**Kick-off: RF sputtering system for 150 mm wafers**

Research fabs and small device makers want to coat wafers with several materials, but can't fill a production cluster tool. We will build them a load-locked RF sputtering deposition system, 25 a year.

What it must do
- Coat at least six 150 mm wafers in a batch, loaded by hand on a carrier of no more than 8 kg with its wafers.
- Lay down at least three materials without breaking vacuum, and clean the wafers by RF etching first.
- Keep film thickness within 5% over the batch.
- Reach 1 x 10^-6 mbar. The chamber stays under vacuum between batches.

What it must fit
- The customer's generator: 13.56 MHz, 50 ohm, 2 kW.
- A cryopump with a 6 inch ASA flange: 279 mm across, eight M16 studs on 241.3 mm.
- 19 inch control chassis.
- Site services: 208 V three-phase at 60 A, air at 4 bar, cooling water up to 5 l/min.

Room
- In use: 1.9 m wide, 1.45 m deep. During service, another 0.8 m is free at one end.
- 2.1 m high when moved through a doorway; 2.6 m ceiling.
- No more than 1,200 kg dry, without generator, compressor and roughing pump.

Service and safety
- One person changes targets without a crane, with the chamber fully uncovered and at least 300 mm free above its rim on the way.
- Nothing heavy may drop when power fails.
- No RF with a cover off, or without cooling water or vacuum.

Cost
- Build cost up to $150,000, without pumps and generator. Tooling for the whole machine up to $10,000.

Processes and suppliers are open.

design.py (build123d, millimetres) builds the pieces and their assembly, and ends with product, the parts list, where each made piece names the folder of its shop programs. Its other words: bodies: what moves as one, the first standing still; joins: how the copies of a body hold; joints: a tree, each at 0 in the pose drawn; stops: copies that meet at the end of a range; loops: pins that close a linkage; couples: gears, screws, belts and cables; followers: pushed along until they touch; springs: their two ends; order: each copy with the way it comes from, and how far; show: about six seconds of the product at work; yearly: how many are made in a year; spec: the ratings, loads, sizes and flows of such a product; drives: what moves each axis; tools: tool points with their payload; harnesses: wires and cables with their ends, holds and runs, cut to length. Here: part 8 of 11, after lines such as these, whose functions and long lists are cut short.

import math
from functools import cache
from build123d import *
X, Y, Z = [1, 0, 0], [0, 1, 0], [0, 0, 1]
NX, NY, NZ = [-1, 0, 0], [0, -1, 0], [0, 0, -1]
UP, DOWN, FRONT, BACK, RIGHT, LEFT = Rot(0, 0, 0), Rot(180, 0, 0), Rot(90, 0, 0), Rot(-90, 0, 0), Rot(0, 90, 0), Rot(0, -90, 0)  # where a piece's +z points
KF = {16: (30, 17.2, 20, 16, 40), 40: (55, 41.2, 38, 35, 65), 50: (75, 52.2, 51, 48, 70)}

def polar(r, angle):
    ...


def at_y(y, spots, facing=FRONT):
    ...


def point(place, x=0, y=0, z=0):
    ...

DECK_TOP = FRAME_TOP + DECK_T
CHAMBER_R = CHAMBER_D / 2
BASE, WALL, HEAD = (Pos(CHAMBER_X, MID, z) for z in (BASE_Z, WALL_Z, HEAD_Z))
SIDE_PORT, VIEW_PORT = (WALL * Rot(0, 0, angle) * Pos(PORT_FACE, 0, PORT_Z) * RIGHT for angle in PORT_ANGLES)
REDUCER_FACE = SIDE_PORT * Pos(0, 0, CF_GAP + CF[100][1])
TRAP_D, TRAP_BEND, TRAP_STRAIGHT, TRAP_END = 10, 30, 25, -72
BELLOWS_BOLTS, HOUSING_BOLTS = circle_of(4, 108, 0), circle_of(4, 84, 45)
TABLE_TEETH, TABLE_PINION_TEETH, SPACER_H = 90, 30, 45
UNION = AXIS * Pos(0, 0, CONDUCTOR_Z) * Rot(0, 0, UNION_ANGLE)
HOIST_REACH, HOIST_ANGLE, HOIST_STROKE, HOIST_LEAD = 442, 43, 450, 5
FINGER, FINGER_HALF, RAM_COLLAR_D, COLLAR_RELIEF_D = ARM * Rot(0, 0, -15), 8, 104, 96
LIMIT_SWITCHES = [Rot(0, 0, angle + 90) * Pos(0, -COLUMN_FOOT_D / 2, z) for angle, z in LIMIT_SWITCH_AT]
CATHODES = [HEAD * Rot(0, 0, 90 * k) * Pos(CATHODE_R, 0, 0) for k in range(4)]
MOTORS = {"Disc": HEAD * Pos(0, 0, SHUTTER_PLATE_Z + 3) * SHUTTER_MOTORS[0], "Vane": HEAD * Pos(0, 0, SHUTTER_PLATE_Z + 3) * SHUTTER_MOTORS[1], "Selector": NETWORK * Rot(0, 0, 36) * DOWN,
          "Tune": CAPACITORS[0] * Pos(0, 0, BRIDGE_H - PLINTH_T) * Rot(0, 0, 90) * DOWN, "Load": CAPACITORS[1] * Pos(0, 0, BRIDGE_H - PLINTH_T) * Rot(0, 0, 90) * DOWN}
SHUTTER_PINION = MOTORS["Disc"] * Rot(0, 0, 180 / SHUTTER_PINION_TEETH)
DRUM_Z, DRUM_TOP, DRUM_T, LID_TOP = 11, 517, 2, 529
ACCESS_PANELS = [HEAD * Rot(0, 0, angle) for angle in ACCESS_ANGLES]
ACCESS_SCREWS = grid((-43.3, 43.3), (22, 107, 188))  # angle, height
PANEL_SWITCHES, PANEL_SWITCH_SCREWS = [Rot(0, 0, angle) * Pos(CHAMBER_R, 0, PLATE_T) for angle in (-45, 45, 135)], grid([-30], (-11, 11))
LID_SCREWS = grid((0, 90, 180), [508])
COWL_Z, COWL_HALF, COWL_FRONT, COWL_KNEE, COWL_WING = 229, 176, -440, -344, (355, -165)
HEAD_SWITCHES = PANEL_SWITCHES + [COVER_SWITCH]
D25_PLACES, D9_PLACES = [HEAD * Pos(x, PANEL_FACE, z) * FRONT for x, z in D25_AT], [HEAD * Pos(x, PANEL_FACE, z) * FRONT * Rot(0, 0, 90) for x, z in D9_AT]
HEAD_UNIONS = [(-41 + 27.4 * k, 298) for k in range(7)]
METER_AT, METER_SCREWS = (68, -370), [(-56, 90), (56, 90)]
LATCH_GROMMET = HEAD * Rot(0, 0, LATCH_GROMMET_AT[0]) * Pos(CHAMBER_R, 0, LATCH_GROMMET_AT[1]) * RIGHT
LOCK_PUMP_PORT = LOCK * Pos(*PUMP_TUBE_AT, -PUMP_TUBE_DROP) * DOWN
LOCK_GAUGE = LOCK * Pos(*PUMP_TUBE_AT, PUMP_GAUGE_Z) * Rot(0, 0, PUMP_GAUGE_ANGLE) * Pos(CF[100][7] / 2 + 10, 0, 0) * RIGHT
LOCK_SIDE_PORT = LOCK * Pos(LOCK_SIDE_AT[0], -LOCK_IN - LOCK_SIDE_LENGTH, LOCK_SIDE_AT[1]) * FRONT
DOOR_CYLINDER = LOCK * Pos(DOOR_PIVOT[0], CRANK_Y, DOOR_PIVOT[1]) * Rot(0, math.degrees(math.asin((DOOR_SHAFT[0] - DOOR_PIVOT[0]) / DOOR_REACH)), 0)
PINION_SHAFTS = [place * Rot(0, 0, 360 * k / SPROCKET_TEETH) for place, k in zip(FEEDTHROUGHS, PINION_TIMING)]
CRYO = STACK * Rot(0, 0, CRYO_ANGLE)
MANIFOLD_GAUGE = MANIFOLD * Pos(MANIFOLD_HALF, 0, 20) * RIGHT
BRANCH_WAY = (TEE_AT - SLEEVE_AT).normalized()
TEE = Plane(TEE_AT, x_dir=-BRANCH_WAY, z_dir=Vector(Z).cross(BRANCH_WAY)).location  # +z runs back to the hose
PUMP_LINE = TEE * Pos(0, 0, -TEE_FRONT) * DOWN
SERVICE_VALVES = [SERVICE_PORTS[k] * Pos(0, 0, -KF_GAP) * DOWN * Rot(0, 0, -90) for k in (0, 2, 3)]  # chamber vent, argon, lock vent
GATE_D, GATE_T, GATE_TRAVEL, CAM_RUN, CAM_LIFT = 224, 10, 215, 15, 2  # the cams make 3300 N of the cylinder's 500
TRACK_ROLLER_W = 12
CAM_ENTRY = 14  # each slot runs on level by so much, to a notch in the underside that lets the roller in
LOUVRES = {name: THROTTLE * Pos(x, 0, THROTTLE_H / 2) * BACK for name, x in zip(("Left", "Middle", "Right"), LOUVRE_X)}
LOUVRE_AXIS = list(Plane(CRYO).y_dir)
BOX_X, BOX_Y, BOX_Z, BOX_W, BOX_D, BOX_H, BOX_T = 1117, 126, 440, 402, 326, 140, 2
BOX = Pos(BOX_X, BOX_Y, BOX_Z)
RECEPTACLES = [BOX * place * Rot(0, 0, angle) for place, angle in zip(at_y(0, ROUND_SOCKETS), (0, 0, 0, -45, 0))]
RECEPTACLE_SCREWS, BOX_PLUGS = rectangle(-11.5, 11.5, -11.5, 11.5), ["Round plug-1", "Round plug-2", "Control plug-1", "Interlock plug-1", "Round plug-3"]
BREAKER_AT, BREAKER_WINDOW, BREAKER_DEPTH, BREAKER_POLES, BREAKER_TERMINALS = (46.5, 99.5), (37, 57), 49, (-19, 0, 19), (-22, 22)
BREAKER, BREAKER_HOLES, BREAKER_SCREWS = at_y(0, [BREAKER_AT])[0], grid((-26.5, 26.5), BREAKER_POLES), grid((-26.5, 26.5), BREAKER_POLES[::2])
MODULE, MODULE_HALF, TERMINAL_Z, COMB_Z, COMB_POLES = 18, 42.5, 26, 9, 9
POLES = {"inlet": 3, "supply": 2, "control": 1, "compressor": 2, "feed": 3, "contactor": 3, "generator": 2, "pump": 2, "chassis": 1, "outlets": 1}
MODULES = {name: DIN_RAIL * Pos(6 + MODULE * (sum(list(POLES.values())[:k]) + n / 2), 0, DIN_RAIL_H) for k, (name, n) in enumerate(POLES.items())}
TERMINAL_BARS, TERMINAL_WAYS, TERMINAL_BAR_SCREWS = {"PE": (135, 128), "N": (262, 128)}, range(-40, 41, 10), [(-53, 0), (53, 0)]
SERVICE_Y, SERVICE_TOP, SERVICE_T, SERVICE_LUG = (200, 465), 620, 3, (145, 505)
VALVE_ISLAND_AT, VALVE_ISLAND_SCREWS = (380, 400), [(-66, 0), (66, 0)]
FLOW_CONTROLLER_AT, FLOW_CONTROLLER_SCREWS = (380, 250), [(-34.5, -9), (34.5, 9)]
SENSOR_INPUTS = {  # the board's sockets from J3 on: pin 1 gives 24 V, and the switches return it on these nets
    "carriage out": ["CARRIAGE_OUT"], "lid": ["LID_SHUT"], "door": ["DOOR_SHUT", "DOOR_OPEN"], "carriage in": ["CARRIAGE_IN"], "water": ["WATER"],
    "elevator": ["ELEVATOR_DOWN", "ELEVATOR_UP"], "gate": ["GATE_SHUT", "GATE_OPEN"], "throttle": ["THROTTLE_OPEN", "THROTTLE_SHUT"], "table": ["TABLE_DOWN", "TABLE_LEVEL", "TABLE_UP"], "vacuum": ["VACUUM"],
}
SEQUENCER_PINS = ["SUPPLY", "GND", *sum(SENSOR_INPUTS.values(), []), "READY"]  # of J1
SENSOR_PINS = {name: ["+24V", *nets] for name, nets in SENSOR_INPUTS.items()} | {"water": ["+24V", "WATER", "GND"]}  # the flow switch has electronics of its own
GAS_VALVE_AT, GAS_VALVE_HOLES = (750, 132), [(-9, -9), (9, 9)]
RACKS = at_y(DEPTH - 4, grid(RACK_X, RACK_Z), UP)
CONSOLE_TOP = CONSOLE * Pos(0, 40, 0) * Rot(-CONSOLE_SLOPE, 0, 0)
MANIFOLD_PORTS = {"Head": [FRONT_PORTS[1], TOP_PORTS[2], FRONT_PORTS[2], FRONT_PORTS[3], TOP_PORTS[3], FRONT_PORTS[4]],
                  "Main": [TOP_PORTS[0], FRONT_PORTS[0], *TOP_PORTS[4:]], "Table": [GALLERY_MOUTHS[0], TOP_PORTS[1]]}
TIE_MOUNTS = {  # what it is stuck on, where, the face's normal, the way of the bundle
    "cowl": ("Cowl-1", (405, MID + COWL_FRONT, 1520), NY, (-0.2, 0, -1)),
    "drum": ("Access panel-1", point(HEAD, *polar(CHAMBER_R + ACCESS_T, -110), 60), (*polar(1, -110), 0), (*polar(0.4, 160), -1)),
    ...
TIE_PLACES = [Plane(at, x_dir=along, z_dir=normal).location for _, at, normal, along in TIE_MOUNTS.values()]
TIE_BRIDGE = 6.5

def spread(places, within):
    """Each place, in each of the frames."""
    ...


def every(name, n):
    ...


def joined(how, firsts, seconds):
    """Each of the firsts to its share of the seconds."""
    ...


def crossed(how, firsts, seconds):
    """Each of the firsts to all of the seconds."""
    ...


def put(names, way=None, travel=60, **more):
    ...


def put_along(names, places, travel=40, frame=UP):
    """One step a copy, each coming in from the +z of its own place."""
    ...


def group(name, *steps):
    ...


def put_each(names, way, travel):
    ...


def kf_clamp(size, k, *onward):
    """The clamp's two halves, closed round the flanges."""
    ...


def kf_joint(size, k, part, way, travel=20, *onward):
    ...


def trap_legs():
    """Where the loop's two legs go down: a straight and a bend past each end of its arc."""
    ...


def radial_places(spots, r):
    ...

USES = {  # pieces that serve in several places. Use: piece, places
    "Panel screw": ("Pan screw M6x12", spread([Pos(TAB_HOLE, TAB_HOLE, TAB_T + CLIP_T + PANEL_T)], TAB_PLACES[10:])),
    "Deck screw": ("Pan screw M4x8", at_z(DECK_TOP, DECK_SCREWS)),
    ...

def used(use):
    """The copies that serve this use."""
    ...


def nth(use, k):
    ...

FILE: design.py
CHAMBER_JOINS = [  # TIG, sealed from the vacuum side
    *joined("weld", every("Service stub", 4)[:3] + every("Trap sleeve", 2) + ["Roughing manifold-1"], ["Base plate-1"]),
    *joined("weld", every("Trap sleeve", 2), ["Cold trap-1"]),
    *joined("weld", ["Lower ring-1", "Upper ring-1", "Near tunnel cheek-1", "Far tunnel cheek-1"] + every("Tunnel plate", 2) + every("CF100 nipple", 3)[:2], ["Chamber shell-1"]),
    *crossed("weld", every("Tunnel plate", 2), ["Near tunnel cheek-1", "Far tunnel cheek-1", "Port flange-1"]),
    *joined("weld", ["Near tunnel cheek-1", "Far tunnel cheek-1"], ["Port flange-1"]),
    *joined("braze", ["Table-1", "Table boss-1"], ["Channel lid-1"]),
    *joined("braze", ["Table feed tube-1"], ["Table boss-1"]),
    *joined("solder", ["Table conductor-1"], ["Table boss-1"]),  # seals the thread against the water
    *joined("weld", ["Spindle-1", "Table shield-1"], ["Spindle hub-1"]),
    *joined("weld", ["Table bellows-1"], used("Upper bellows flange")),  # its other end is welded to the lower flange, on the lift
    *joined("press", every("Spindle bearing outer", 2) + every("Spindle seal", 2) + ["Earth ring-1"], ["Spindle housing-1"]),
    *joined("weld", ["Union shield-1"], ["Gear guard-1"]),
    *joined("press", used("Stop pin"), every("Guide rod", 2)),
    *joined("press", every("Spindle bearing inner", 2), ["Spindle-1"]),
    *joined("press", every("Guide bush", 2), ["Lift plate-1"]),
    *joined("rests", every("Stop sleeve", 2), ["Tie plate-1"]),
    *joined("snap", every("Wall seal", 2), ["Lower ring-1", "Upper ring-1"]),  # past the lips of their dovetails
    *joined("rests", ["Wall shield-1"], ["Lower ring-1"]),
    *joined("rests", ["Pallet-1"], ["Table-1"]),
    *joined("rests", every("Wafer", 7), ["Pallet-1"]),
]
BASE_ORDER = [
    group("manifold", put(["Roughing manifold-1"]), put(["KF40 flange-1"], NX), put(["CF16 nipple-1"], NY)),
    group("base", put(["Base plate-1"]), put(every("Service stub", 4)[:3] + every("Trap sleeve", 2) + ["@manifold"], NZ), put(["Cold trap-1"], Z, 110), put(every("Guide rod", 2), NZ)),
    put(["@base"], Z, 400), put(used("Base bolt"), NZ),
    group("deck", put(["Deck-1"]), put(["Gas inlet valve-1"], Z), put(used("Gas valve screw"), NZ)),
    put(["@deck"], Z, 150), put(used("Deck screw") + ["Edge bushing-1"] + every("Deck grommet", 2), Z),
]
TABLE_ORDER = [
    group("bellows", put(used("Upper bellows flange")), put(["Table bellows-1"], NZ), put(used("Lower bellows flange"), NZ), put(used("Upper bellows seal"), Z), put(used("Lower bellows seal"), NZ)),
    group("table lift", put(["Spindle housing-1"]), put(["Spindle bearing outer-1", "Spindle bearing inner-1"], NZ), put(["Earth ring-1"], Z), put(["Spindle bearing outer-2", "Spindle bearing inner-2"], Z),
          *put_each(every("Spindle seal", 2), Z, 60), put(["Lift plate-1"], NZ), put(used("Housing screw"), NZ), put(every("Guide bush", 2), Z), put(["Panel switch-5"], Z), put(used("Guard switch screw"), Z), put(["@bellows"], Z), put(used("Lower bellows screw"), Z, 30)),
    put(["@table lift"], NZ, 360), put(every("Stop sleeve", 2), NZ, 90), put([nth("Stop pin", 1)], NX, 30), put([nth("Stop pin", 2)], X, 30),
    *[put([screw], path=[[0, 0, -35], [0, side * 62 - y, 0], [-58 - x, 0, 0], [0, 300, 0], [0, 0, -250]]) for screw, (x, y), side in zip(used("Upper bellows screw"), BELLOWS_BOLTS, (1, 1, 1, -1))],
    group("spindle", put(["Spindle-1"]), put(["Spindle hub-1"], Z), put(["Table shield-1"], Z)),
    put(["@spindle"], Z, 400), put(["Table gear-1"], NZ), put(used("Table gear screw"), X, 20),
    group("table", put(["Table-1"]), put(["Channel lid-1"], NZ), put(["Table boss-1"], NZ), put(["Table feed tube-1"], NZ), put(["Table conductor-1"], NZ, 600), put([nth("Table insulator seal", 2)], NZ, 600),
          put(["Table insulator-1"], NZ, 600), put([nth("Table insulator seal", 1)], NZ, 600)),
    put(["Conductor sleeve-1"], NZ, 450), put(["@table"], Z, 600), put(used("Draw nut"), NZ, 125), put(["Slip ring-1"], NZ, 115),
    group("guard", put(["Gear guard-1"]), put(["Union shield-1"], NZ), put(["Rotary union rotor-1", "Rotary union body-1"], NZ), put(["Torque arm-1"], NZ, 100), put(used("Union screw"), NZ),
          put(every("Table brush", 2), Z, 90), put(["Table tuner-1"], -Plane(UNION).x_dir, 40), put(used("Tuner screw"), NX, 10),
          *[put([screw], path=[list(9 * Plane(place).z_dir), [0, 0, 90]]) for screw, place in sorted(zip(used("Brush screw"), USES["Brush screw"][1]), key=lambda pair: pair[1].position.Z)]),
    put(["@guard"], NZ, 190), put(used("Guard screw")[:2], NX, 20), put(used("Guard screw")[2:], X, 20),
    group("lift cylinder", put(["Tie plate-1"]), put(["Lift cylinder body-1", "Lift cylinder rod-1"], NZ, 130), put(used("Lift cylinder screw"), Z)),
    put(["@lift cylinder"], NZ, 180), put(used("Tie plate screw"), NZ, 200), put(used("Lift rod screw"), Z),
    put(used("Torque arm screw"), path=[[0, 0, 30], [40, 60, 0]]),
    group("table motor", put(["Table motor case-1", "Table motor shaft-1"]), put(["Table pinion-1"], Z), put(used("Table pinion screw"), (*polar(1, 180 + 180 / TABLE_PINION_TEETH), 0)), put(used("Table motor post"), Z)),
    put(["@table motor"], path=[[0, 0, -75], [-60, 0, 0]]), put(used("Table motor screw"), Z, 75),
    put(["Board hanger-1"], NZ), put(used("Hanger screw"), NZ), put(used("Speed board standoff"), NY, 15), put(["Speed board-1"], path=[[0, -3, 0], [0, 0, -200]]), put(used("Speed board screw"), NY, 15),
    put(["Pallet-1"], Z), put(every("Wafer", 7), Z),
]


HEAD_JOINS = [
    *joined("weld", ["Upper column-1"], ["Lower column-1"]),
    *joined("press", every("Ram bush", 2), ["Upper column-1"]),
    *joined("press", used("Hoist screw pin"), ["Hoist screw-1"]),
    *joined("press", ["Ram collar-1"], ["Ram-1"]),
    *crossed("press", used("Collar pin"), ["Ram collar-1", "Ram-1"]),
    *joined("rests", ["Thrust ring-1"], ["Ram collar-1"]),
    *joined("weld", ["Latch bracket-1"], ["Hoist sleeve-1"]),
    *joined("press", used("Latch pin"), ["Latch bracket-1"]),
    *joined("weld", ["Switch shelf-1"], ["Drum-1"]),
    *joined("snap", ["Deck grommet-3"], ["Drum-1"]),
    *crossed("weld", every("Arm plate", 2), ["Arm foot-1", "Arm web-1"]),
    *joined("solder", every("Target", 4), every("Backing plate", 4)),  # indium bond
    *joined("braze", every("Cooling lid", 4), every("Backing plate", 4)),
    *joined("glue", every("Centre magnet", 4), every("Magnet yoke", 4)),
    *joined("glue", every("Ring magnet", 4), every("Magnet yoke", 4)),
    *joined("glue", every("Magnet yoke", 4), every("Cathode body", 4)),
    *joined("press", every("Shutter bearing outer", 2), ["Shutter housing-1"]),
    *joined("press", every("Shutter bearing inner", 2) + used("Shutter bush"), ["Shutter tube-1"]),
    *joined("solder", every("Coil post", 2), ["Series coil-1"]),  # silver-brazed by torch, and plated after
    *joined("weld", ["Cowl roof-1", "Cowl floor-1"], ["Cowl-1"]),
    *joined("press", every("D25 plug", 3) + every("D9 plug", 2), every("D25 socket", 5)[:3] + every("D9 socket", 2)),  # plugged in by hand, with jack screws
]
FROM_CHAMBER, ARM_LEFT, ARM_RIGHT = ((*polar(1, HOIST_ANGLE + turn), 0) for turn in (180, 90, -90))
HOIST_ORDER = [
    put(["Hoist motor case-1", "Hoist motor shaft-1"], Z, 100), put(used("Hoist motor bolt"), Z, 80), put(["Column lock ring-1"], Z), put(["Hoist screw-1"], Z, 750), put(used("Hoist screw pin"), X),
    group("column", put(["Lower column-1"]), put(["Upper column-1"], Z), put(["Ram bush-1"], Z, 380), put(["Ram bush-2"], Z, 120)),
    put(["@column"], Z, 800), *put_along(every("Hoist limit switch", 2), spread([FRONT], LIMIT_SWITCHES), 20), *put_along(used("Limit switch screw"), USES["Limit switch screw"][1]),
    group("ram", put(["Ram-1"]), put(["Hoist nut-1"], NZ)),
    put(["@ram"], Z, 900), put(["Ram key-1"], path=[[0, 0, 48], [0, -30, 0]]), put(used("Ram key screw"), NY),
    put(["Ram collar-1"], Z, 370), put(used("Collar pin"), Plane(FINGER).y_dir, 35), put(["Thrust ring-1"], Z, 350),
    group("hoist sleeve", put(["Hoist sleeve-1"]), put(["Latch bracket-1"], -Plane(FINGER).x_dir)), put(["@hoist sleeve"], Z, 350),
    *put_each(["Latch spring-1", "Index finger-1"], -Plane(FINGER).x_dir, 40), put(used("Latch pin"), -Plane(FINGER).y_dir, 40),
    put(["Latch switch-1"], Plane(FINGER).y_dir, 40), put(used("Latch switch screw"), Plane(FINGER).y_dir, 40),
]


def motor_steps(k, shaft):
    """The head's k-th gear motor onto its plate."""
    return [put([f"Gear motor case-{k}", shaft], Z), put(used("Head motor screw")[4 * k - 4:4 * k], NZ, 20)]


def cathode_steps(k):
    return [group(f"cathode {k}", put([f"Cathode body-{k}"]), put([f"Magnet yoke-{k}", nth("Backing seal", k)], NZ), put([f"Centre magnet-{k}", f"Ring magnet-{k}"], NZ),
                  group(f"backing {k}", put([f"Backing plate-{k}"]), put([f"Cooling lid-{k}"], Z)),
                  group(f"target {k}", put([f"@backing {k}"]), put([f"Target-{k}"], NZ), put(used("Cathode fitting")[2 * k - 2:2 * k], Z)), put([f"@target {k}"], NZ),
                  put(used("Backing screw")[6 * k - 6:6 * k], Z),
                  put([nth("Cathode seal", 2 * k)], NZ, 110), put([f"Cathode insulator-{k}"], NZ, 110), put([nth("Cathode seal", 2 * k - 1)], NZ, 110)),
            put([f"@cathode {k}"], Z, 120)]


HEAD_ORDER = [
    group("head", put(["Top plate-1"]), *[step for k in range(1, 5) for step in cathode_steps(k)], put(every("Cathode clamp ring", 4), Z),
          put(used("Clamp ring screw"), Z),
          put(every("Dark space shield", 4), NZ), put(used("Shield screw"), NZ), put(every("Divider shield", 4), NZ), put(used("Divider screw"), NZ, 70),
          put(used("Shutter housing seal"), Z), put(["Shutter housing-1"], Z), put(used("Shutter tube seal"), Z), put(used("Shutter housing screw"), Z),
          put(["Shutter bearing outer-1", "Shutter bearing inner-1"], Z), put(["Shutter bearing outer-2", "Shutter bearing inner-2"], Z),
          group("shutter tube", put(["Shutter tube-1"]), put(used("Vane shaft seal"), Z), put(["Vane shaft bush-2"], Z), put(["Vane shaft bush-1"], NZ)),
          put(["@shutter tube"], NZ, 180), put(["Shutter gear-1"], Z), put(used("Shutter gear screw"), X, 20),
          put(["Vane shaft-1"], NZ, 200), put([nth("Vane coupling", 1)], Z), put([nth("Vane coupling screw", 2)], (*polar(1, 135), 0), 20),
          put(["Disc shutter-1"], NZ), put(used("Disc shutter screw"), NZ), put(["Vane shutter-1"], NZ), put(used("Vane shutter screw"), NZ),
          put(used("Mask standoff"), NZ, 90), put(["Aperture mask-1"], NZ), put(used("Mask screw"), NZ),
          put(every("Shutter standoff", 3) + every("Network standoff", 4), Z),
          group("shutter motors", put(["Shutter motor plate-1"]), *motor_steps(1, nth("Disc motor shaft", 1)), *motor_steps(2, nth("Vane motor shaft", 1)),
                put(["Shutter pinion-1"], NZ), *put_along(used("Shutter pinion screw"), [SHUTTER_PINION * RIGHT], 15)),
          put(["@shutter motors"], Z), put(used("Shutter plate screw"), Z), put([nth("Vane coupling screw", 1)], (*polar(1, 135), 0), 15),
          group("arm", put(["Arm foot-1"]), put(every("Arm plate", 2), Z), put(["Arm web-1"], FROM_CHAMBER, 150), put(["Hoist block-1"], FROM_CHAMBER, 150),
                put(used("Arm bolt")[:4], ARM_RIGHT), put(used("Arm bolt")[4:], ARM_LEFT)),
          put(["@arm"], Z), put(used("Arm foot bolt"), Z),
          group("network", put(["Network deck-1"]), *motor_steps(3, nth("Selector motor shaft", 1)), put(["Selector rotor-1"], NZ), put(used("Selector rotor screw"), X, 20),
                put(["Selector wiper-1"], NZ), put(used("Wiper screw"), NZ),
                group("contacts", put(["Contact disc-1"]), put(every("Contact stud", 6) + used("Selector standoff"), Z)), put(["@contacts"], NZ), put(used("Selector screw"), Z),
                put(["Selector strap-1"], path=[[0, 0, -10], [-6, -16, 0], [0, 0, -170]]), put(every("Cathode strap", 4), NZ), put(used("Contact nut"), NZ),
                put(every("Insulating plinth", 2), Z), put(used("Plinth screw"), Z), put(used("Plinth nut"), NZ),
                group("coil", put(["Series coil-1"]), put(every("Coil post", 2), NZ, 20)), put(every("Vacuum capacitor", 2) + [nth("Tune capacitor shaft", 1), nth("Load capacitor shaft", 1), "@coil"], Z),
                put(used("Terminal screw"), NZ), put(["Tank strap-1"], path=[[-20, 0, 0], [0, -35, 0], [0, 0, 150]]), put(["Tank strap-2"], X, 35), put(["Return strap-1"], NY, 20),
                put(used("Capacitor terminal"), path=[[0, -20, 0], [30, 0, 0], [0, 0, 200]]), put(used("Coil terminal"), Y, 20),
                put(used("Detector standoff") + ["DC filter-1"], Z), put(["Detector board-1"], Z), put(used("Detector screw") + used("Filter screw"), Z), put(used("Tune coupling") + used("Load coupling"), Z),
                group("bridge", put(["Motor bridge-1"]), *motor_steps(4, nth("Tune motor shaft", 1)), *motor_steps(5, nth("Load motor shaft", 1))),
                put(["@bridge"], Z), put(used("Bridge screw"), Z), put(used("Bridge terminal"), NX, 20), put(used("Tune coupling screw") + used("Load coupling screw"), Y, 20)),
          put(["@network"], Z, 340), put(used("Network deck screw"), Z), *[put([screw], path=[[0, 0, 70], list(260 * Plane(cathode).x_dir)]) for screw, cathode in zip(used("Cathode terminal"), CATHODES)]),
    put(["Wall shield-1"], path=[[0, 0, 6], [35, 0, 0], [0, 0, 320]]),
    put(["Wall seal-2"], Z), put(["@head"], Z, 400), put(["Ram cap-1"], Z), put(used("Jack screw"), FROM_CHAMBER), put(used("Jack nut"), FROM_CHAMBER),
    group("drum", put(["Drum-1"]), put(["Switch shelf-1"], NY), *put_along(["Deck grommet-3", "Tie mount-3"], [LATCH_GROMMET, TIE_PLACES[2]]), put(["Panel switch-4"], Z), put(used("Panel switch screw")[6:], Z)), put(["@drum"], Z, 520),
    *[put(names, path=[[0, 0, 38], list(Plane(place).x_dir * 60)]) for k, place in enumerate(PANEL_SWITCHES) for names in ([f"Panel switch-{k + 1}"], used("Panel switch screw")[2 * k:2 * k + 2])],
    *put_along(every("Access panel", 3), [place * RIGHT for place in ACCESS_PANELS]),
    *put_along(used("Access panel screw"), [panel * place for panel in ACCESS_PANELS for place in radial_places(ACCESS_SCREWS, CHAMBER_R)], 20),
    group("drum lid", put(["Drum lid-1"]), put(["Fan-1"], NZ), put(used("Fan screw"), Z)),
    put(["@drum lid"], Z), *put_along(used("Drum lid screw"), radial_places(LID_SCREWS, CHAMBER_R)),
    group("cowl", put(["Cowl-1"]), put(["Cowl roof-1"], Z), put(["Cowl floor-1"], NZ), put(every("Head union", 7), NY), put(used("Head union nut"), Y, 25), put(every("Cowl socket", 2) + ["DC connector-1"], NX),
          put(used("Cowl socket nut"), X, 25), put(every("RF socket", 2), NZ), put(used("RF socket nut"), path=[[0, 0, 25], [35, 0, 0], [0, 150, 0]])),
    put(["@cowl"], path=[[0, 0, 130], [0, -250, 0]]), put(used("Roof screw"), Z), put(["Bias meter case-1"], Z), put(used("Bias meter screw"), Z),
    put(["Connector panel-1"], NY), put(["Earth strip-1"] + every("D25 socket", 5) + every("D9 socket", 2), NY), put(used("Connector panel screw") + used("D25 screw") + used("D9 screw"), NY), put(every("D25 plug", 3) + every("D9 plug", 2), NY),
]


LOCK_JOINS = [  # TIG
    *crossed("weld", ["Near lock wall-1", "Far lock wall-1", "Lock end wall-1", "Lock flange-1"], ["Lock floor-1", "Lock roof-1"]),
    *crossed("weld", ["Near lock wall-1", "Far lock wall-1"], ["Lock end wall-1", "Lock flange-1"]),
    *joined("weld", ["Lock collar-1"], ["Lock roof-1"]),
    *joined("weld", ["KF40 flange-3"], ["Lock roughing stub-1"]),
    *joined("weld", every("Lock leg", 4) + ["Lock pump tube-1", "Lock roughing stub-1", "Service stub-4"], ["Lock floor-1"]),
    *joined("weld", ["CF100 nipple-3", "Gauge boss-1"], ["Lock pump tube-1"]),
    *joined("weld", every("Hinge gusset", 2) + every("Lid upright", 2) + ["CF40 nipple-1", "Sensor bar-2"], ["Near lock wall-1"]),
    *crossed("weld", ["Upright foot-1"], every("Lid upright", 2) + ["Cylinder bracket-1"]),
    *joined("weld", every("Lock track stud", 6), ["Near lock wall-1", "Far lock wall-1"]),
    *joined("weld", every("Chamber track stud", 4), ["Near tunnel cheek-1", "Far tunnel cheek-1"]),
    *joined("weld", ["Feedthrough boss-1", "Sensor bar-1"], ["Near tunnel cheek-1"]),
    *joined("weld", every("Lid arm cheek", 2) + every("Actuator lug", 2), ["Lid arm-1"]),
    *joined("weld", every("Lid cleat", 4), every("Lid arm cheek", 2)),
    *joined("press", every("Lid hinge bush", 2), every("Lid arm cheek", 2)),
    *joined("press", used("Near link bush") + used("Far link bush"), every("Door link", 2)),
    *joined("press", used("Crank bush"), ["Door crank-1"]),
    *joined("clamp", every("Door lever", 2), every("Toggle eccentric", 2)),
    *joined("press", every("Pallet pin", 4), ["Carriage fork-1"]),
    *joined("press", used("Flange dowel"), ["Port flange-1"]),
    *joined("press", every("Guide pad", 6), every("Carriage bar", 2)),
    *joined("glue", ["Switch clip-1"], ["Lid switch-1"]),
    *joined("press", used("Door shaft bush"), ["Shaft flange-1", "Far lock wall-1", "Near lock wall-1"]),
    *joined("press", used("Lever pin"), every("Door lever", 2)),
    *joined("press", used("Lever pin") + used("Crank pin"), ["Door shaft-1"]),
    *joined("clamp", ["Door crank-1"], ["Door shaft-1"]),
    *joined("press", used("Elevator bush"), ["Elevator housing-1"]),
    *joined("rests", ["Lock lid seal-1"], ["Lock collar-1"]),
    *joined("press", ["Door seal-1"], ["Port flange-1"]),  # past the lips of its dovetail
]
LOCK_ORDER = [
    group("lock", put(["Lock floor-1"]), put(["Near lock wall-1", "Far lock wall-1"], Z), put(["Lock end wall-1"], X), put(["Lock flange-1"], NX),
          put(every("Lock track stud", 6)[:3], Y), put(every("Lock track stud", 6)[3:], NY), put(every("Lock leg", 4) + ["Lock pump tube-1", "Lock roughing stub-1", "Service stub-4"], NZ), put(["CF100 nipple-3", "KF40 flange-3"], NZ),
          *put_along(["Gauge boss-1"], [LOCK_GAUGE]), put(["CF40 nipple-1"], NY), put(["Lock roof-1"], Z), put(["Lock collar-1"], Z),
          put(every("Hinge gusset", 2) + every("Lid upright", 2) + ["Sensor bar-2"], NY), put(["Upright foot-1"], NZ), put(["Cylinder bracket-1"], NZ),
          put(used("Feedthrough seal")[1:], NY), put(["Feedthrough housing-2", nth("Door feedthrough shaft", 1)], NY, 80), put(["Feedthrough housing-3", nth("Motor feedthrough shaft", 1)], NY, 80), put(used("Feedthrough screw")[4:], NY),
          put([nth("Door sprocket", 2), nth("Motor sprocket", 1)], Y), put(used("Door pinion") + used("Motor pinion"), Y),
          *[put(used(f"{name} hub screw")[:2], path=[list(22 * Plane(shaft).y_dir), [0, 100, 0], [0, 0, 150]]) for name, shaft in zip(("Door", "Motor"), PINION_SHAFTS[1:])],
          put(["Chain shoe-1"], Y), put(used("Shoe screw"), Y), put(["Lock track-1"], Y), put(["Lock track-2"], NY), put(used("Lock track screw")[:3], Y), put(used("Lock track screw")[3:], NY),
          put([nth("Door shaft bush", 2)], NY), put([nth("Door shaft bush", 3)], Y), put([nth("Gland seal", 1)], NY), put(["Shaft flange-1"], NY), put(used("Shaft flange screw") + used("Door shaft seal"), NY), put([nth("Door shaft bush", 1)], NY),
          put(["Door lever-1"], Y, 80), put(["Door lever-2"], NY, 80), put(["Door shaft-1"], NY, 780), *[put([pin], path=[[40, 0, 0], [0, inward, 0], [0, 0, 150]]) for pin, inward in zip(used("Lever pin"), (100, -100))],
          put(["Inner chain-1"], in_place="wound"),
          group("elevator", put(["Elevator housing-1"]), put(used("Elevator seal"), Z), *put_each(used("Elevator bush"), Z, 60),
                group("elevator cylinder", put(["Elevator cylinder body-1", "Elevator cylinder rod-1"]), put(["Elevator shaft-1"], Z)), put(["@elevator cylinder"], NZ, 350), put([nth("Gland seal", 2)], Z, 90)),
          put(["@elevator"], NZ, 90), put(used("Elevator housing screw"), NZ), put(["Elevator platform-1"], Z, 150), put(used("Platform screw"), Z),
          group("carriage", put(["Carriage fork-1"]), put(every("Pallet pin", 4) + every("Carriage bar", 2) + ["Carriage magnet-1"], Z), put(["Carriage rack-1"], NZ), put(used("Rack screw") + used("Carriage bar screw") + used("Magnet screw"), Z),
                put(used("Fork wheel")[:5] + every("Guide pad", 6)[:3], NY), put(used("Fork wheel")[5:] + every("Guide pad", 6)[3:], Y), put(used("Roller screw")[:5], NY), put(used("Roller screw")[5:], Y)),
          put(["@carriage"], NX, 800)),
    group("vessel", put(["Chamber shell-1"]), put(["Lower ring-1"], NZ), put(["Upper ring-1"], Z), *put_along(every("CF100 nipple", 3)[:2], [SIDE_PORT, VIEW_PORT]),
          group("near cheek", put(["Near tunnel cheek-1"]), put(["Feedthrough boss-1"], NY)), put(["@near cheek", "Far tunnel cheek-1"], X),
          put(every("Chamber track stud", 4)[:2], Y, 20), put(every("Chamber track stud", 4)[2:], NY, 20), put(every("Tunnel plate", 2), X, 250), put(["Port flange-1"], X),
          put(["Sensor bar-1"], NY), put(used("Feedthrough seal")[:1], NY), put(["Feedthrough housing-1", nth("Port feedthrough shaft", 1)], NY, 80), put(used("Feedthrough screw")[:4], NY),
          put(used("Port pinion"), path=[[0, 300, 0], [-300, 0, 0], [0, 0, 200]]), put([nth("Port hub screw", 1)], Plane(PINION_SHAFTS[0]).y_dir, 15),
          put(["Chamber track-1"], path=[[0, 310, 0], [-110, 0, 0], [0, 0, 200]]), put(["Chamber track-2"], path=[[0, -310, 0], [-110, 0, 0], [0, 0, 200]]),
          put(used("Chamber track screw")[:2], Y), put(used("Chamber track screw")[2:], NY), put(["Door seal-1"] + used("Flange dowel") + every("Door hinge block", 2), X), put(used("Hinge block screw"), X),
          *[group(f"{side} link", put(used(f"{side} door link")), put(used(f"{side} link bush"), Y)) for side in ("Near", "Far")],
          put(["Isolation door-1"], X), put(["Door hinge screw-1", "@Near link"], NY), put(["Door hinge screw-2", "@Far link"], Y), put([nth("Door link screw", 1)], NY), put([nth("Door link screw", 2)], Y),
          put(["Lock flange seal-1"], X, 240), put(["@lock"], path=[[60, 0, 0], [0, 0, -14], [190, 0, 0]]), *put_each(used("Lock flange bolt"), NX, 36),
          *[put([pin], path=[[0, inward, 0], [-60, 0, 0], [0, 0, 200]]) for pin, inward in zip(every("Toggle eccentric", 2), (100, -100))],
          *[put([screw], path=[[-15 * side, 0, 0], [0, 0, -8], [0, 100 * side, 0], [15 * side - 60, 0, 0], [0, 0, 215]]) for screw, side in zip(used("Pinch screw"), (1, -1))],
          put(["Lid actuator housing-1", "Lid actuator rod-1"], NY, 180), put(["Actuator pivot screw-1"], X, 92), put(used("Actuator pivot nut"), NX), put(["Wall seal-1"], NZ)),
    put(every("Leg shim", 4), Z), put(["@vessel"], Z, 700), *put_each(used("Lock leg bolt")[:2], NZ, 70), put(used("Lock leg bolt")[2:], path=[[0, 0, -90], [60, 0, 0]]),
    *put_along(every("CF100 gasket", 3) + ["Reducer flange-1"], [SIDE_PORT, VIEW_PORT, LOCK_PUMP_PORT, SIDE_PORT]), put(["Viewport flange-1", "Viewport window-1"], Y), put(["CF100 blank-1"], NZ),
    put(used("CF100 bolt")[:16], Plane(SIDE_PORT).z_dir), put(used("CF100 bolt")[16:], Y),
    *put_each(used("Pump port bolt"), Z, 55), put(used("Pump port nut"), NZ), *put_along(every("CF40 gasket", 3)[:2] + every("CF40 blank", 3)[:2], 2 * [REDUCER_FACE, LOCK_SIDE_PORT]),
    put(used("Reducer bolt"), Plane(SIDE_PORT).z_dir), put(used("CF40 bolt")[:6], NY), *put_along(every("Thermocouple gauge", 2), [LOCK_GAUGE, MANIFOLD_GAUGE], 12),
    group("crank", put(["Door crank-1"]), put([nth("Crank bush", 1)], NY), put([nth("Crank bush", 2)], Y)),
    put(used("Port sprocket") + [nth("Door sprocket", 1)] + [nth("Pinion coupling", 1)] + every("Carriage motor standoff", 2) + ["@crank"] + every("Carriage sensor", 2), NY), put(used("Sensor screw"), NY), put(used("Crank screw") + used("Crank pin"), NX, 30),
    group("carriage motor", put(["Carriage motor plate-1"]), put(["Gear motor case-6", nth("Carriage motor shaft", 1)], NY), put(used("Carriage motor screw"), Y)),
    put(["@carriage motor"], NY), put(used("Carriage plate screw"), NY),
    *[put(screws, Plane(shaft).y_dir, 15) for screws, shaft in zip((used("Port hub screw")[1:], used("Door hub screw")[2:], used("Motor hub screw")[2:]), PINION_SHAFTS)], put(["Outer chain-1"], in_place="wound"),
    put(["Door cylinder barrel-1", "Door cylinder rod-1"], path=[list(-45 * Plane(DOOR_CYLINDER).x_dir), list(-370 * Plane(DOOR_CYLINDER).z_dir)]), put(used("Cylinder pivot screw"), Y), put(["Clevis screw-1"], NY),
    group("lid", put(["Lid arm-1"]), put(every("Actuator lug", 2) + every("Lid arm cheek", 2), NZ), put(every("Lid cleat", 4)[:2], NX), put(every("Lid cleat", 4)[2:], X), put(["Lock lid-1"], NZ), put(every("Lid cleat screw", 8), Z),
          put(["Lid hinge bush-1"], NX), put(["Lid hinge bush-2"], X), put(["Switch clip-1"], NZ), put(["Lid switch-1"], X, 40), put(used("Switch clip screw"), NY)),
    put(["Lock lid seal-1"], Z), put(["@lid"], Z, 100), put(["Lid hinge screw-1"], NX), put(["Lid hinge screw-2"], X), 
    *[put(piece, path=[[out, 0, 0], [0, -45, 0], [0, 0, -70], [0, -150, 0]]) for piece, out in ((["Actuator rod screw-1"], -52), (used("Actuator rod nut"), 45))],
    put(["Chain cover-1", "Motor cover-1"], NY, 100), put(used("Cover screw"), Z), put(["Cover keeper-1"], NY), put(used("Keeper screw"), NY),
]


MODULE_COPIES = dict(zip(POLES, ("Mains terminal block-1", "Control supply-1", "Branch breaker-1", "Feeder breaker-1", "Mains terminal block-2", "Main contactor-1", "Feeder breaker-2", "Feeder breaker-3", "Branch breaker-2", "Branch breaker-3")))
VALVE_JOINS = [
    *joined("press", used("Bonnet dowel"), ["Gate valve body-1"]),
    *joined("press", used("Cam pin") + used("Spring pin"), ["Valve gate-1"]),
    *joined("press", used("Cam roller"), used("Cam pin")),
    *joined("snap", used("Gate seal"), ["Valve gate-1"]),  # past the lips of its dovetail
    *joined("press", used("Far louvre bush") + used("Inner louvre bush") + used("Outer louvre bush"), ["Throttle body-1"]),
    *joined("press", used("Louvre link bush"), ["Louvre link-1"]),
]
SERVICE_JOINS = [
    *joined("weld", ["KF40 flange-1", "CF16 nipple-1"], ["Roughing manifold-1"]),
    *joined("weld", ["KF40 flange-2", "Leak port tee-1"], ["Weld elbow-1"]),
    *joined("weld", ["Roughing pipe-1"], ["Leak port tee-1"]),
    *joined("weld", ["Regeneration stub-1"], ["Roughing pipe-1"]),
    *joined("weld", ["Branch pipe-1"], ["Pump tee-1"]),
    *joined("crimp", ["Regeneration stub-1", "Copper line-1"], ["Tube union-1"]),  # all three are compression fittings, whose nuts swage a ferrule
    *joined("crimp", ["Copper line-1", "Regeneration tube-1"], ["Regeneration valve-1"]),
    *joined("crimp", ["Regeneration tube-1"], ["Cryopump vessel-1"]),
    *joined("clamp", every("Hose clamp", 3), ["Rubber sleeve-1", "Rubber sleeve-1", "Lock hose-1"]),
    *joined("press", ["Roughing pipe-1", "Branch pipe-1", "Pump tee-1"], ["Rubber sleeve-1", "Rubber sleeve-1", "Lock hose-1"]),  # pushed on, and sealed by the clips
    *joined("clamp", every("KF16 clamp", 8), every("Service stub", 4)),
    *joined("clamp", every("KF16 clamp", 8), ["Service valve-1", "Ion gauge-1", "Service valve-2", "Service valve-3"]),
    *joined("clamp", every("KF40 clamp", 8), 4 * ["Roughing valve-1"] + 4 * ["Roughing valve-2"]),
    *joined("clamp", ["KF50 clamp-1", "KF50 clamp jaw-1"], ["Pump tee-1"]),
    *joined("weld", every("Power box end", 2), ["Power box-1"]),
    *joined("snap", list(MODULE_COPIES.values()), ["DIN rail-1"]),
    *joined("press", every("Comb busbar", 2), ["Main contactor-1"]),  # the pins push into spring terminals
    *joined("solder", every("Relay", 3), ["Interlock board-1"]),  # the sockets are soldered, and the relays plug in
    *joined("press", ["Tube splitter-1"], ["Gas union-2"]),  # held by the union's collet
    *joined("press", ["Mains plug-1", "Regulator dial-1"], ["Duplex outlet-2", "Regulator body-1"]),  # the plug is plugged in, the dial comes fitted
    *joined("rests", ["Round plug-4"], ["Hoist plate-1"]),
    *joined("snap", ["Edge bushing-1", "Edge bushing-2", "Touch panel-1"], ["Deck-1", "Utility panel-1", "Console-1"]),
    *joined("snap", every("Deck grommet", 2), ["Deck-1"]),
    *joined("weld", every("Console end", 2), ["Console-1"]),
]
THREAD_LOCKS = [  # a removable thread locker on what turns; in the vacuum, set screws get a punch mark instead, and pivots are drawn onto their shoulders
    *joined("glue", used("Table gear screw") + used("Table pinion screw") + used("Shutter gear screw") + used("Shutter pinion screw"), ["Table gear-1", "Table pinion-1", "Shutter gear-1", "Shutter pinion-1"]),
    *joined("glue", used("Vane coupling screw") + used("Motor hub screw")[2:] + used("Throttle coupling screw"), [nth("Vane coupling", 1), *used("Pinion coupling"), *used("Throttle coupling")]),
    *joined("glue", [nth("Port hub screw", 2), nth("Door hub screw", 3)], [nth("Port sprocket", 1), nth("Door sprocket", 1)]),
    *joined("glue", [nth(f"{name} crank {part}", 1) for name in LOUVRES for part in ("screw", "pin")], every("Louvre crank", 3)),
    *joined("glue", every("Lid hinge screw", 2) + ["Clevis screw-1"] + used("Cylinder pivot screw"), every("Hinge gusset", 2) + ["Door cylinder rod-1", "Cylinder bracket-1"]),
    *joined("glue", used("Actuator rod nut") + used("Actuator pivot nut"), used("Lid rod screw") + ["Actuator pivot screw-1"]),
    *joined("glue", used("Ram key screw"), ["Ram key-1"]),
    *joined("glue", ["Hoist nut-1"], ["Ram-1"]),
    *joined("glue", ["Rotary union rotor-1"], ["Table conductor-1"]),  # anaerobic sealant: tight against the water, and locked both ways
    *joined("glue", every("Thermocouple gauge", 2), ["Gauge boss-1", "Roughing manifold-1"]),  # vacuum sealant on the taper threads
]
TIE_STEPS = dict(zip(TIE_MOUNTS, put_along(every("Tie mount", len(TIE_MOUNTS)), TIE_PLACES)))
RAIL_TIES = [step for name, step in TIE_STEPS.items() if name.startswith(("lintel", "lock rail"))]  # the lock covers them
OTHER_TIES = [step for name, step in TIE_STEPS.items() if step not in RAIL_TIES and name != "inside drum"]

PUMP_ORDER = [
    group("gate disc", put(["Valve gate-1"]), put(used("Spring pin"), NX), put(used("Cam pin")[:2], NY), put(used("Cam roller")[:2], path=[[0, TRACK_ROLLER_W + 2, 0], [0, 0, 40]]),
          put(used("Cam pin")[2:], Y), put(used("Cam roller")[2:], path=[[0, -TRACK_ROLLER_W - 2, 0], [0, 0, 40]]), put(used("Gate seal"), NZ)),
    group("gate", put(["Gate carriage-1"]), put(used("Gate wheel")[:2], NY, 20), put(used("Gate wheel screw")[:2], NY), put(used("Gate wheel")[2:], Y, 20), put(used("Gate wheel screw")[2:], Y),
          put(["Gate spring-1"], NX), put(["@gate disc"], path=[[-CAM_RUN, 0, CAM_LIFT], [-CAM_ENTRY, 0, 0], [0, 0, -60]]), put(used("Cam stop screw")[:1], NY, 100), put(used("Cam stop screw")[1:], Y, 100)),
    group("bonnet", put(["Gate bonnet-1"]), put(used("Gate rod seal"), X), put(["Gate cylinder body-1", "Gate cylinder rod-1"], X, 280), put(used("Gate cylinder screw"), X), put(["Bonnet seal-1"], NX, 180), put(["@gate"], NX)),
    group("gate valve", put(["Gate valve body-1"]), put(["Track ring-1"], path=[[0, 0, -6], [370, 0, 0]]), put(used("Track ring screw"), Z), put(["Gate track-1"], X, 370), put(used("Bonnet dowel"), X),
          put(["@bonnet"], X, 360), put(used("Bonnet screw"), X)),
    group("throttle", put(["Throttle body-1"]), put(used("Far louvre bush"), LOUVRE_AXIS, 270), put(used("Inner louvre bush"), LOUVRE_AXIS), put(every("Louvre shaft", 3), LOUVRE_AXIS, 270),
          put(used("Louvre seal"), LOUVRE_AXIS), put(used("Outer louvre bush"), LOUVRE_AXIS), put(every("Louvre crank", 3), LOUVRE_AXIS),
          *[step for name, louvre in zip(LOUVRES, ("Side louvre-1", "Middle louvre-1", "Side louvre-2"))
            for step in (put([louvre], Z, 80), put(used(f"{name} louvre screw") + used(f"{name} crank screw"), path=[list(10 * Plane(CRYO).x_dir), [0, 0, -60]]))],
          group("louvre link", put(["Louvre link-1"]), put(used("Louvre link bush"), LOUVRE_AXIS)), put(["@louvre link"] + used("Throttle coupling") + used("Throttle drive post"), LOUVRE_AXIS),
          put([nth(f"{name} crank pin", 1) for name in LOUVRES], LOUVRE_AXIS), put(["Throttle drive case-1", "Throttle drive shaft-1"], LOUVRE_AXIS), put(used("Throttle drive screw"), LOUVRE_AXIS),
          put(used("Throttle coupling screw"), path=[list(10 * Plane(CRYO).x_dir), [0, 0, -60]])),
    put(used("Gate valve seal"), NZ, 20), put(["@gate valve"], NZ, 200), put(used("Gate valve screw"), Z), put(every("Pump stud", 8), NZ),
    put([nth("Throttle seal", 1)], NZ, 145), put(["@throttle"], NZ, 145), put([nth("Throttle seal", 2)], NZ, 85),
    put(["Cryopump vessel-1", "Cold head-1"], NZ, 80), *put_each(used("Pump nut"), NZ, 55),
    put(["CF16 gasket-1"], NY), put(["CF16 blank-1"], NY), put(used("CF16 screw"), NY),
]
SERVICE_ORDER = [
    *kf_joint(16, 1, ["Service valve-1"], NZ), *kf_joint(16, 2, ["Ion gauge-1"], NZ),
    *kf_joint(16, 3, ["Service valve-2"], NZ), *kf_joint(16, 4, ["Service valve-3"], NZ, 380, [0, 0, -380]),
    *kf_joint(40, 1, ["Roughing valve-1", "Valve poppet-1"], NX, 8), *kf_joint(40, 3, ["Roughing valve-2", "Valve poppet-2"], NZ),
    group("roughing pipe", put(["Roughing pipe-1"]), put(["Leak port tee-1"], NX), put(["Weld elbow-1"], NX), put(["KF40 flange-2"], Y), put(["Regeneration stub-1"], NZ),
          put(["CF40 gasket-3"], NZ), put(["CF40 blank-3"], NZ), put(used("CF40 bolt")[6:], NZ), put(["Tube union-1"], NZ)),
    *kf_joint(40, 2, ["@roughing pipe"], NY, 200),
    group("regeneration line", put(["Regeneration valve-1", "Regeneration valve actuator-1"]), put(["Copper line-1"], Z), put(["Regeneration tube-1"], X)),
    put(["@regeneration line"], path=[[0, 0, -25], [-100, 0, 0], [0, -400, 0]]),
    group("sleeve", put(["Rubber sleeve-1"]), put(["Hose clamp-1"], NX), put(["Hose clamp-2"], BRANCH_WAY)), put(["@sleeve"], X, 45),
    group("lock hose", put(["Lock hose-1", "Lock hose end-1"]), put(["Hose clamp-3"], -Plane(TEE).z_dir)),
    group("tee", put(["Pump tee-1"]), put(["Branch pipe-1"], -BRANCH_WAY), put(["@lock hose"], Plane(TEE).z_dir)),
    put(["KF40 ring-4"], NY, 10), put(["@tee"], path=[list(BRANCH_WAY * 45), [0, -60, -30], [0, 0, -150], [0, -500, 0]]), *kf_clamp(40, 4),
    *kf_joint(50, 1, ["KF50 blank-1"], Plane(PUMP_LINE).z_dir),
    group("water manifold", put(["Water manifold-1"]), *[step for name, ports in MANIFOLD_PORTS.items() for step in put_along(used(f"{name} fitting"), ports)], put(["Flow switch-1"], X)),
    put(["@water manifold"], Z), put(used("Water manifold screw"), path=[[0, 0, -20], [140, 0, 0], [0, 0, -120]]), put([nth("Earth stud", 2)], NZ, 30), put([nth("Earth nut", 2)], Z, 30),
    group("service plate", put(["Service plate-1"]), put(["Valve island-1", "Flow controller-1"], NX), put(used("Valve island screw"), NX), put(used("Flow controller screw"), X)),
    put(["@service plate"], path=[[0, 0, 20], [-150, 0, 0], [0, -550, 0]]), put(used("Service plate screw"), Z),
    group("power box", put(["Power box-1"]), put(["Power box end-1"], NX), put(["Power box end-2"], X),
          put(every("Twist-lock socket", 2) + every("Duplex outlet", 2) + every("Round socket", 5) + ["Generator socket-1", "Main breaker-1"], path=[[0, 80, 0], [0, 0, BOX_H]]),
          put(["Interlock socket-1"], NY), put(used("Socket screw") + used("Receptacle screw") + used("Breaker screw"), NY),
          put([nth("Earth stud", 1)], NZ, 30), put([nth("Earth nut", 1)], Z, 140),
          put(["DIN rail-1"] + every("Terminal bar", 2), Z, 140), put(used("DIN rail screw") + used("Terminal bar screw"), Z, 140), *put_each(MODULE_COPIES.values(), Z, 140),
          *[put([comb], path=[[0, way, 0], [0, 0, 140]]) for comb, way in zip(every("Comb busbar", 2), (-13, 13))], put(["Power box lid-1"], Z), put(used("Box lid screw"), Z)),
    put(["@power box"], path=[[0, 0, 5], [25, 0, 0], [0, -480, 0]]), put(["Box bracket-1"], NY), put(used("Box bracket screw"), X, 20), *put_each(used("Box fixing screw"), NX, 20), put(BOX_PLUGS + ["Round plug-4", "Mains plug-1"], NY),
    put(used("Board standoff"), NX, 40), group("board", put(["Interlock board-1"]), put(every("Relay", 3), NX)), put(["@board"], NX, 40), put(used("Board screw"), NX, 40),
    put(["Air nipple-1"], NX), put(["Regulator body-1", "Regulator dial-1"], NX), put(["Air elbow-1"], X, 20),
    group("console", put(["Console-1"]), put(["Console end-1"], NX), put(["Console end-2"], X), put(["Touch panel-1", "Emergency stop-1"], Plane(CONSOLE_TOP).z_dir), put(used("Emergency stop nut"), -Plane(CONSOLE_TOP).z_dir, 48)),
    put(["@console"], Y), *[put([screw], path=[[0, 24, 0], [0, 0, -150]]) for screw in used("Console screw")],
    group("utility panel", put(["Utility panel-1"]), put(every("Water union", 4) + every("Gas union", 2) + ["Edge bushing-2"], NY), put(used("Union nut"), Y), put(["Tube splitter-1"], Y)),
    put(["@utility panel"], NY), put(used("Panel screw")[:4], NY), put(["Side panel-1"], NX), put(used("Panel screw")[4:], NX),
    put(["Drive chassis-1", "Gauge chassis-1", "Tuning chassis-1", "Sequencer chassis-1"], Y, 230), put(used("Rack mounting screw"), Y),
]


# ---------- Cables and tubes ----------


def end(on, by, place, z=0, **more):
    """An end at z along the place's own axis, leaving the same way."""
    return {"on": on, "by": by, "at": point(place, z=z), "out": list(Plane(place).z_dir), **more}


def spot(at, along, **more):
    return {"at": at, "along": along, **more}


def tied(mount, d):
    """A tie round a bundle d across, on that mount."""
    k = list(TIE_MOUNTS).index(mount)
    return spot(point(TIE_PLACES[k], z=TIE_BRIDGE + d / 2), list(Plane(TIE_PLACES[k]).x_dir), tie=f"Tie mount-{k + 1}")


def line(name, kind, first, last, *way, **holds):
    """One cable or tube from end to end; way: free lengths, points and holds in turn."""
    return {"name": name, "ends": {"a": first, "b": last}, "holds": holds, "runs": [["a", *way, "b"]], "cables": [{**kind, "from": "a", "to": "b"}]}


def chassis(name, by, x, z=28):
    k = ("Drive", "Tuning", "Gauge", "Sequencer").index(name)
    return end(f"{name} chassis-1", by, RACKS[k] * Pos(x, -215, z) * FRONT, row=X)


def head_motor(name, socket, place, length, *way):
    motor = end(f"Gear motor case-{list(MOTORS).index(name) + 1}", "lead", MOTORS[name] * Pos(-92, 0, -16.5) * LEFT)
    return line(f"{name} motor", MOTOR_CABLE, motor, end(socket, "solder", place * DOWN, 8), length, *[point(HEAD, *at) for at in way])


def in_head(*way):
    """A run whose points are given from the top plate's underside."""
    return [point(HEAD, *step) if isinstance(step, tuple) else step for step in way]


def lug(use, k, d, out):
    """A ring under the k-th screw or nut of that use."""
    place = USES[use][1][k - 1]
    return {"on": nth(use, k), "by": f"ring M{d}", "at": point(place), "out": list(out), "row": list(Plane(place).z_dir)}


def strap(name, net, first, last, *way, wire, amps, after="@head"):
    """One wire in the head."""
    return {"name": name, "after": after, "ends": {"a": first, "b": last}, "runs": [in_head("a", *way, "b")], "wires": [[net, "a.1", "b.1", wire, amps]]}


def panel_pins(k, x):
    """Solder cups of a 25-pin socket, x from its middle."""
    return end(f"D25 socket-{k}", "solder", D25_PLACES[k - 1] * Pos(x, 0) * DOWN, 8)


def panel_switch(k, side):
    gland = Pos(-19, 10 * side, 28) if k < 4 else Pos(-36, 18 * side, 12) * Rot(-90 * side, 0, 0)
    return end(f"Panel switch-{k}", "lead", HEAD * HEAD_SWITCHES[k - 1] * gland)


def water_port(use, k):
    return end(nth(f"{use} fitting", k), "fitting", USES[f"{use} fitting"][1][k - 1], 24)


def cathode_water(fitting, union, way, *run):
    back = end(f"Head union-{union}", "fitting", HEAD * at_y(COWL_FRONT, HEAD_UNIONS, BACK)[union - 1], 18)
    return line(f"Cathode {(fitting + 1) // 2} {way}", WATER_TUBE, back, water_port("Cathode", fitting), *in_head(*run))


def cores(nets, amps, first=1):
    return [[net, str(k + 1), str(k + first), CORE_COLOURS[k + first - 1], amps] for k, net in enumerate(nets)]


def air(name, on, place, valve, port, *way, **holds):
    """From an air drive to port 0 or 1 of its valve on the island."""
    outlet = Pos(BOX_X - SERVICE_T, *VALVE_ISLAND_AT) * Pos(-64, 12 * valve - 54, 22 * port - 14) * LEFT
    return line(name, AIR_TUBE, end(on, "fitting", place), end("Valve island-1", "fitting", outlet), *way, **holds)


def box_plug(k):
    return end(f"Round socket-{k}", "M23 6", RECEPTACLES[k - 1], 58, drawn=BOX_PLUGS[k - 1])


def in_box(*way):
    """A run whose points are given from the power box's corner."""
    return [point(BOX, *step) if isinstance(step, tuple) else step for step in way]


def terminal(module, side, pole=0):
    """The front (-1) or back (1) terminals of a module."""
    return end(MODULE_COPIES[module], "ferrule", MODULES[module] * Pos(MODULE * pole, side * MODULE_HALF, TERMINAL_Z) * Rot(-90 * side, 0, 0), row=X, pitch=MODULE)


def breaker_poles(k):
    """The main breaker's line (0) or load (1) terminals."""
    return end("Main breaker-1", "ferrule", BOX * BREAKER * Pos(BREAKER_TERMINALS[k], 0, -BREAKER_DEPTH) * DOWN, row=Z, pitch=BREAKER_POLES[-1])


def bar_way(net, k):
    return end(f"Terminal bar-{list(TERMINAL_BARS).index(net) + 1}", "ferrule", BOX * Pos(*TERMINAL_BARS[net], BOX_T) * Pos(TERMINAL_WAYS[k], -7, 11) * FRONT)


def socket_back(copy, at, depth):
    by, pitch = ("solder", 5) if depth < 20 else ("screw", 11)
    return end(copy, by, BOX * at_y(depth, [at], BACK)[0], row=X, pitch=pitch)


def box_link(name, first, last, wires, *way):
    """Wires that run side by side in the power box; each is (net, size and colour, amps)."""
    return {"name": name, "after": "Comb busbar-2", "ends": {"a": first, "b": last}, "runs": [in_box("a", *way, "b")],
            "wires": [[net, f"a.{k}", f"b.{k}", size, amps] for k, (net, size, amps) in enumerate(wires, 1)]}


def mains_wires(nets, mm2, amps):
    return [(net, f"{mm2} mm2 600 V {MAINS_COLOURS[net]}", amps * (net != "PE")) for net in nets.split()]


def feeder(name, socket, fork, breaker, wires, ways, *runs):
    """From a socket to its breaker and to the bars; ways: which way of each bar."""
    return {"name": name, "after": "Comb busbar-2", "ends": {"socket": socket, "breaker": breaker} | {net: bar_way(net, k) for net, k in ways.items()},
            "holds": {"fork": spot(point(BOX, *fork), Y)}, "runs": [in_box(*run) for run in runs],
            "wires": [[net, f"socket.{k}", f"{net}.1" if net in ways else f"breaker.{k}", size, amps] for k, (net, size, amps) in enumerate(wires, 1)]}


def switches(name, holds, *runs):
    """The leads of the switches that these runs start at, to their sockets on the interlock board."""
    names = [run[0] for run in runs if isinstance(run, list) and run[0] in SWITCHES]
    sockets = {f"{n} socket": {"board": "Interlock board-1", "ref": f"J{list(SENSOR_INPUTS).index(n) + 3}", "keyed": "marker sleeve"} for n in names}
    cores = lambda n: [[net, str(k), str(k), colour, 0.05] for k, (net, colour) in enumerate(zip(SENSOR_PINS[n], ("brown", "black", "blue" if "GND" in SENSOR_PINS[n] else "white", "grey")), 1)]
    return {"name": name, "ends": {n: SWITCHES[n] for n in names} | sockets, "holds": holds, "runs": list(runs),
            "cables": [{"kind": f"{'red' if n == 'lid' else 'black'} {len(cores(n))}x0.14 flex cable", "d": 3.2, "from": n, "to": f"{n} socket", "cores": cores(n)} for n in names]}


def side_port(k):
    return end(f"Service valve-{k}", "fitting", SERVICE_VALVES[k - 1] * Pos(KF[16][4], 0, KF[16][4]) * RIGHT)


CONTROL_25, CONTROL_9 = {"kind": "grey 25x0.14 flex cable", "d": 7.7, "amps": 2}, {"kind": "grey 9x0.25 flex cable", "d": 6.6, "amps": 2}
MOTOR_CABLE, MAINS_CABLE = {"kind": "grey 6x0.34 screened flex cable", "d": 5.5, "amps": 2}, {"kind": "black 3x1.5 flex cable", "d": 7.1, "amps": 4}
SWITCH_CABLE, COLD_HEAD_CABLE = {"kind": "grey 3x0.5 cable", "d": 5.5, "amps": 0.1}, {"kind": "grey 4x1.5 cable", "d": 11, "amps": 1}
PAIR_CABLE, THIN_COAX = {"kind": "black 2x0.75 flex cable", "d": 5.5}, {"kind": "brown 50 ohm PTFE coax", "d": 5}
WATER_TUBE, AIR_TUBE, RF_COAX = {"kind": "white PE hose", "d": 8}, {"kind": "white nylon hose", "d": 6}, {"kind": "black 50 ohm coax", "d": 11}
HEAD_PLUGS = {f"d25 {k}": end(f"D25 socket-{k}", "D-sub 25", place, 42, drawn=f"D25 plug-{k}") for k, place in enumerate(D25_PLACES[:3], 1)}
HEAD_PLUGS |= {f"d9 {k}": end(f"D9 socket-{k}", "D-sub 9", place, 42, drawn=f"D9 plug-{k}") for k, place in enumerate(D9_PLACES, 1)}
HEAD_PLUGS["meter"] = end("Bias meter case-1", "lead", HEAD * Pos(METER_AT[0] - 28, METER_AT[1] - 4, LID_TOP + DRUM_T + 20) * FRONT)
RACK_PLUGS = {f"{name} rack": chassis(*(("Drive", "D-sub 25"), ("Tuning", "D-sub 9"))[k // 3], 65 * (k % 3) - 150, 80) for k, name in enumerate(HEAD_PLUGS)}
MAINS_INLETS = {"Drive": 200, "Gauge": -150, "Sequencer": -90}
MAINS_COLOURS = {"L1": "black", "L2": "red", "L3": "blue", "N": "white", "PE": "green-yellow"}
GAUGE_CABLE, BUS_CABLE = {"kind": "black 4x0.25 screened cable", "d": 5, "amps": 0.5}, {"kind": "grey Cat6 patch cable", "d": 5.5}
CORE_COLOURS = 2 * "red black white brown green yellow grey pink blue violet".split()  # in each of the cable's two layers
SIGNAL_CABLE = {"kind": "grey 20x0.14 flex cable", "d": 7, "cores": [[net, str(k), str(k), colour, 0.5 if k < 3 else 0.01] for k, (net, colour) in enumerate(zip(SEQUENCER_PINS, CORE_COLOURS), 1)]}
GAS_TUBE, ARGON_HOSE, NITROGEN_HOSE = {"kind": "white nylon hose", "d": 8}, {"kind": "grey corrugated stainless hose", "d": 8}, {"kind": "black insulated liquid nitrogen hose", "d": 14}
FLOW_CONTROLLER, GAS_VALVE = Pos(BOX_X - SERVICE_T, *FLOW_CONTROLLER_AT), Pos(*GAS_VALVE_AT, DECK_TOP)
TRAP_ENDS = [end("Cold trap-1", "fitting", BASE * Pos(*leg) * DOWN, -TRAP_END) for leg in trap_legs()]
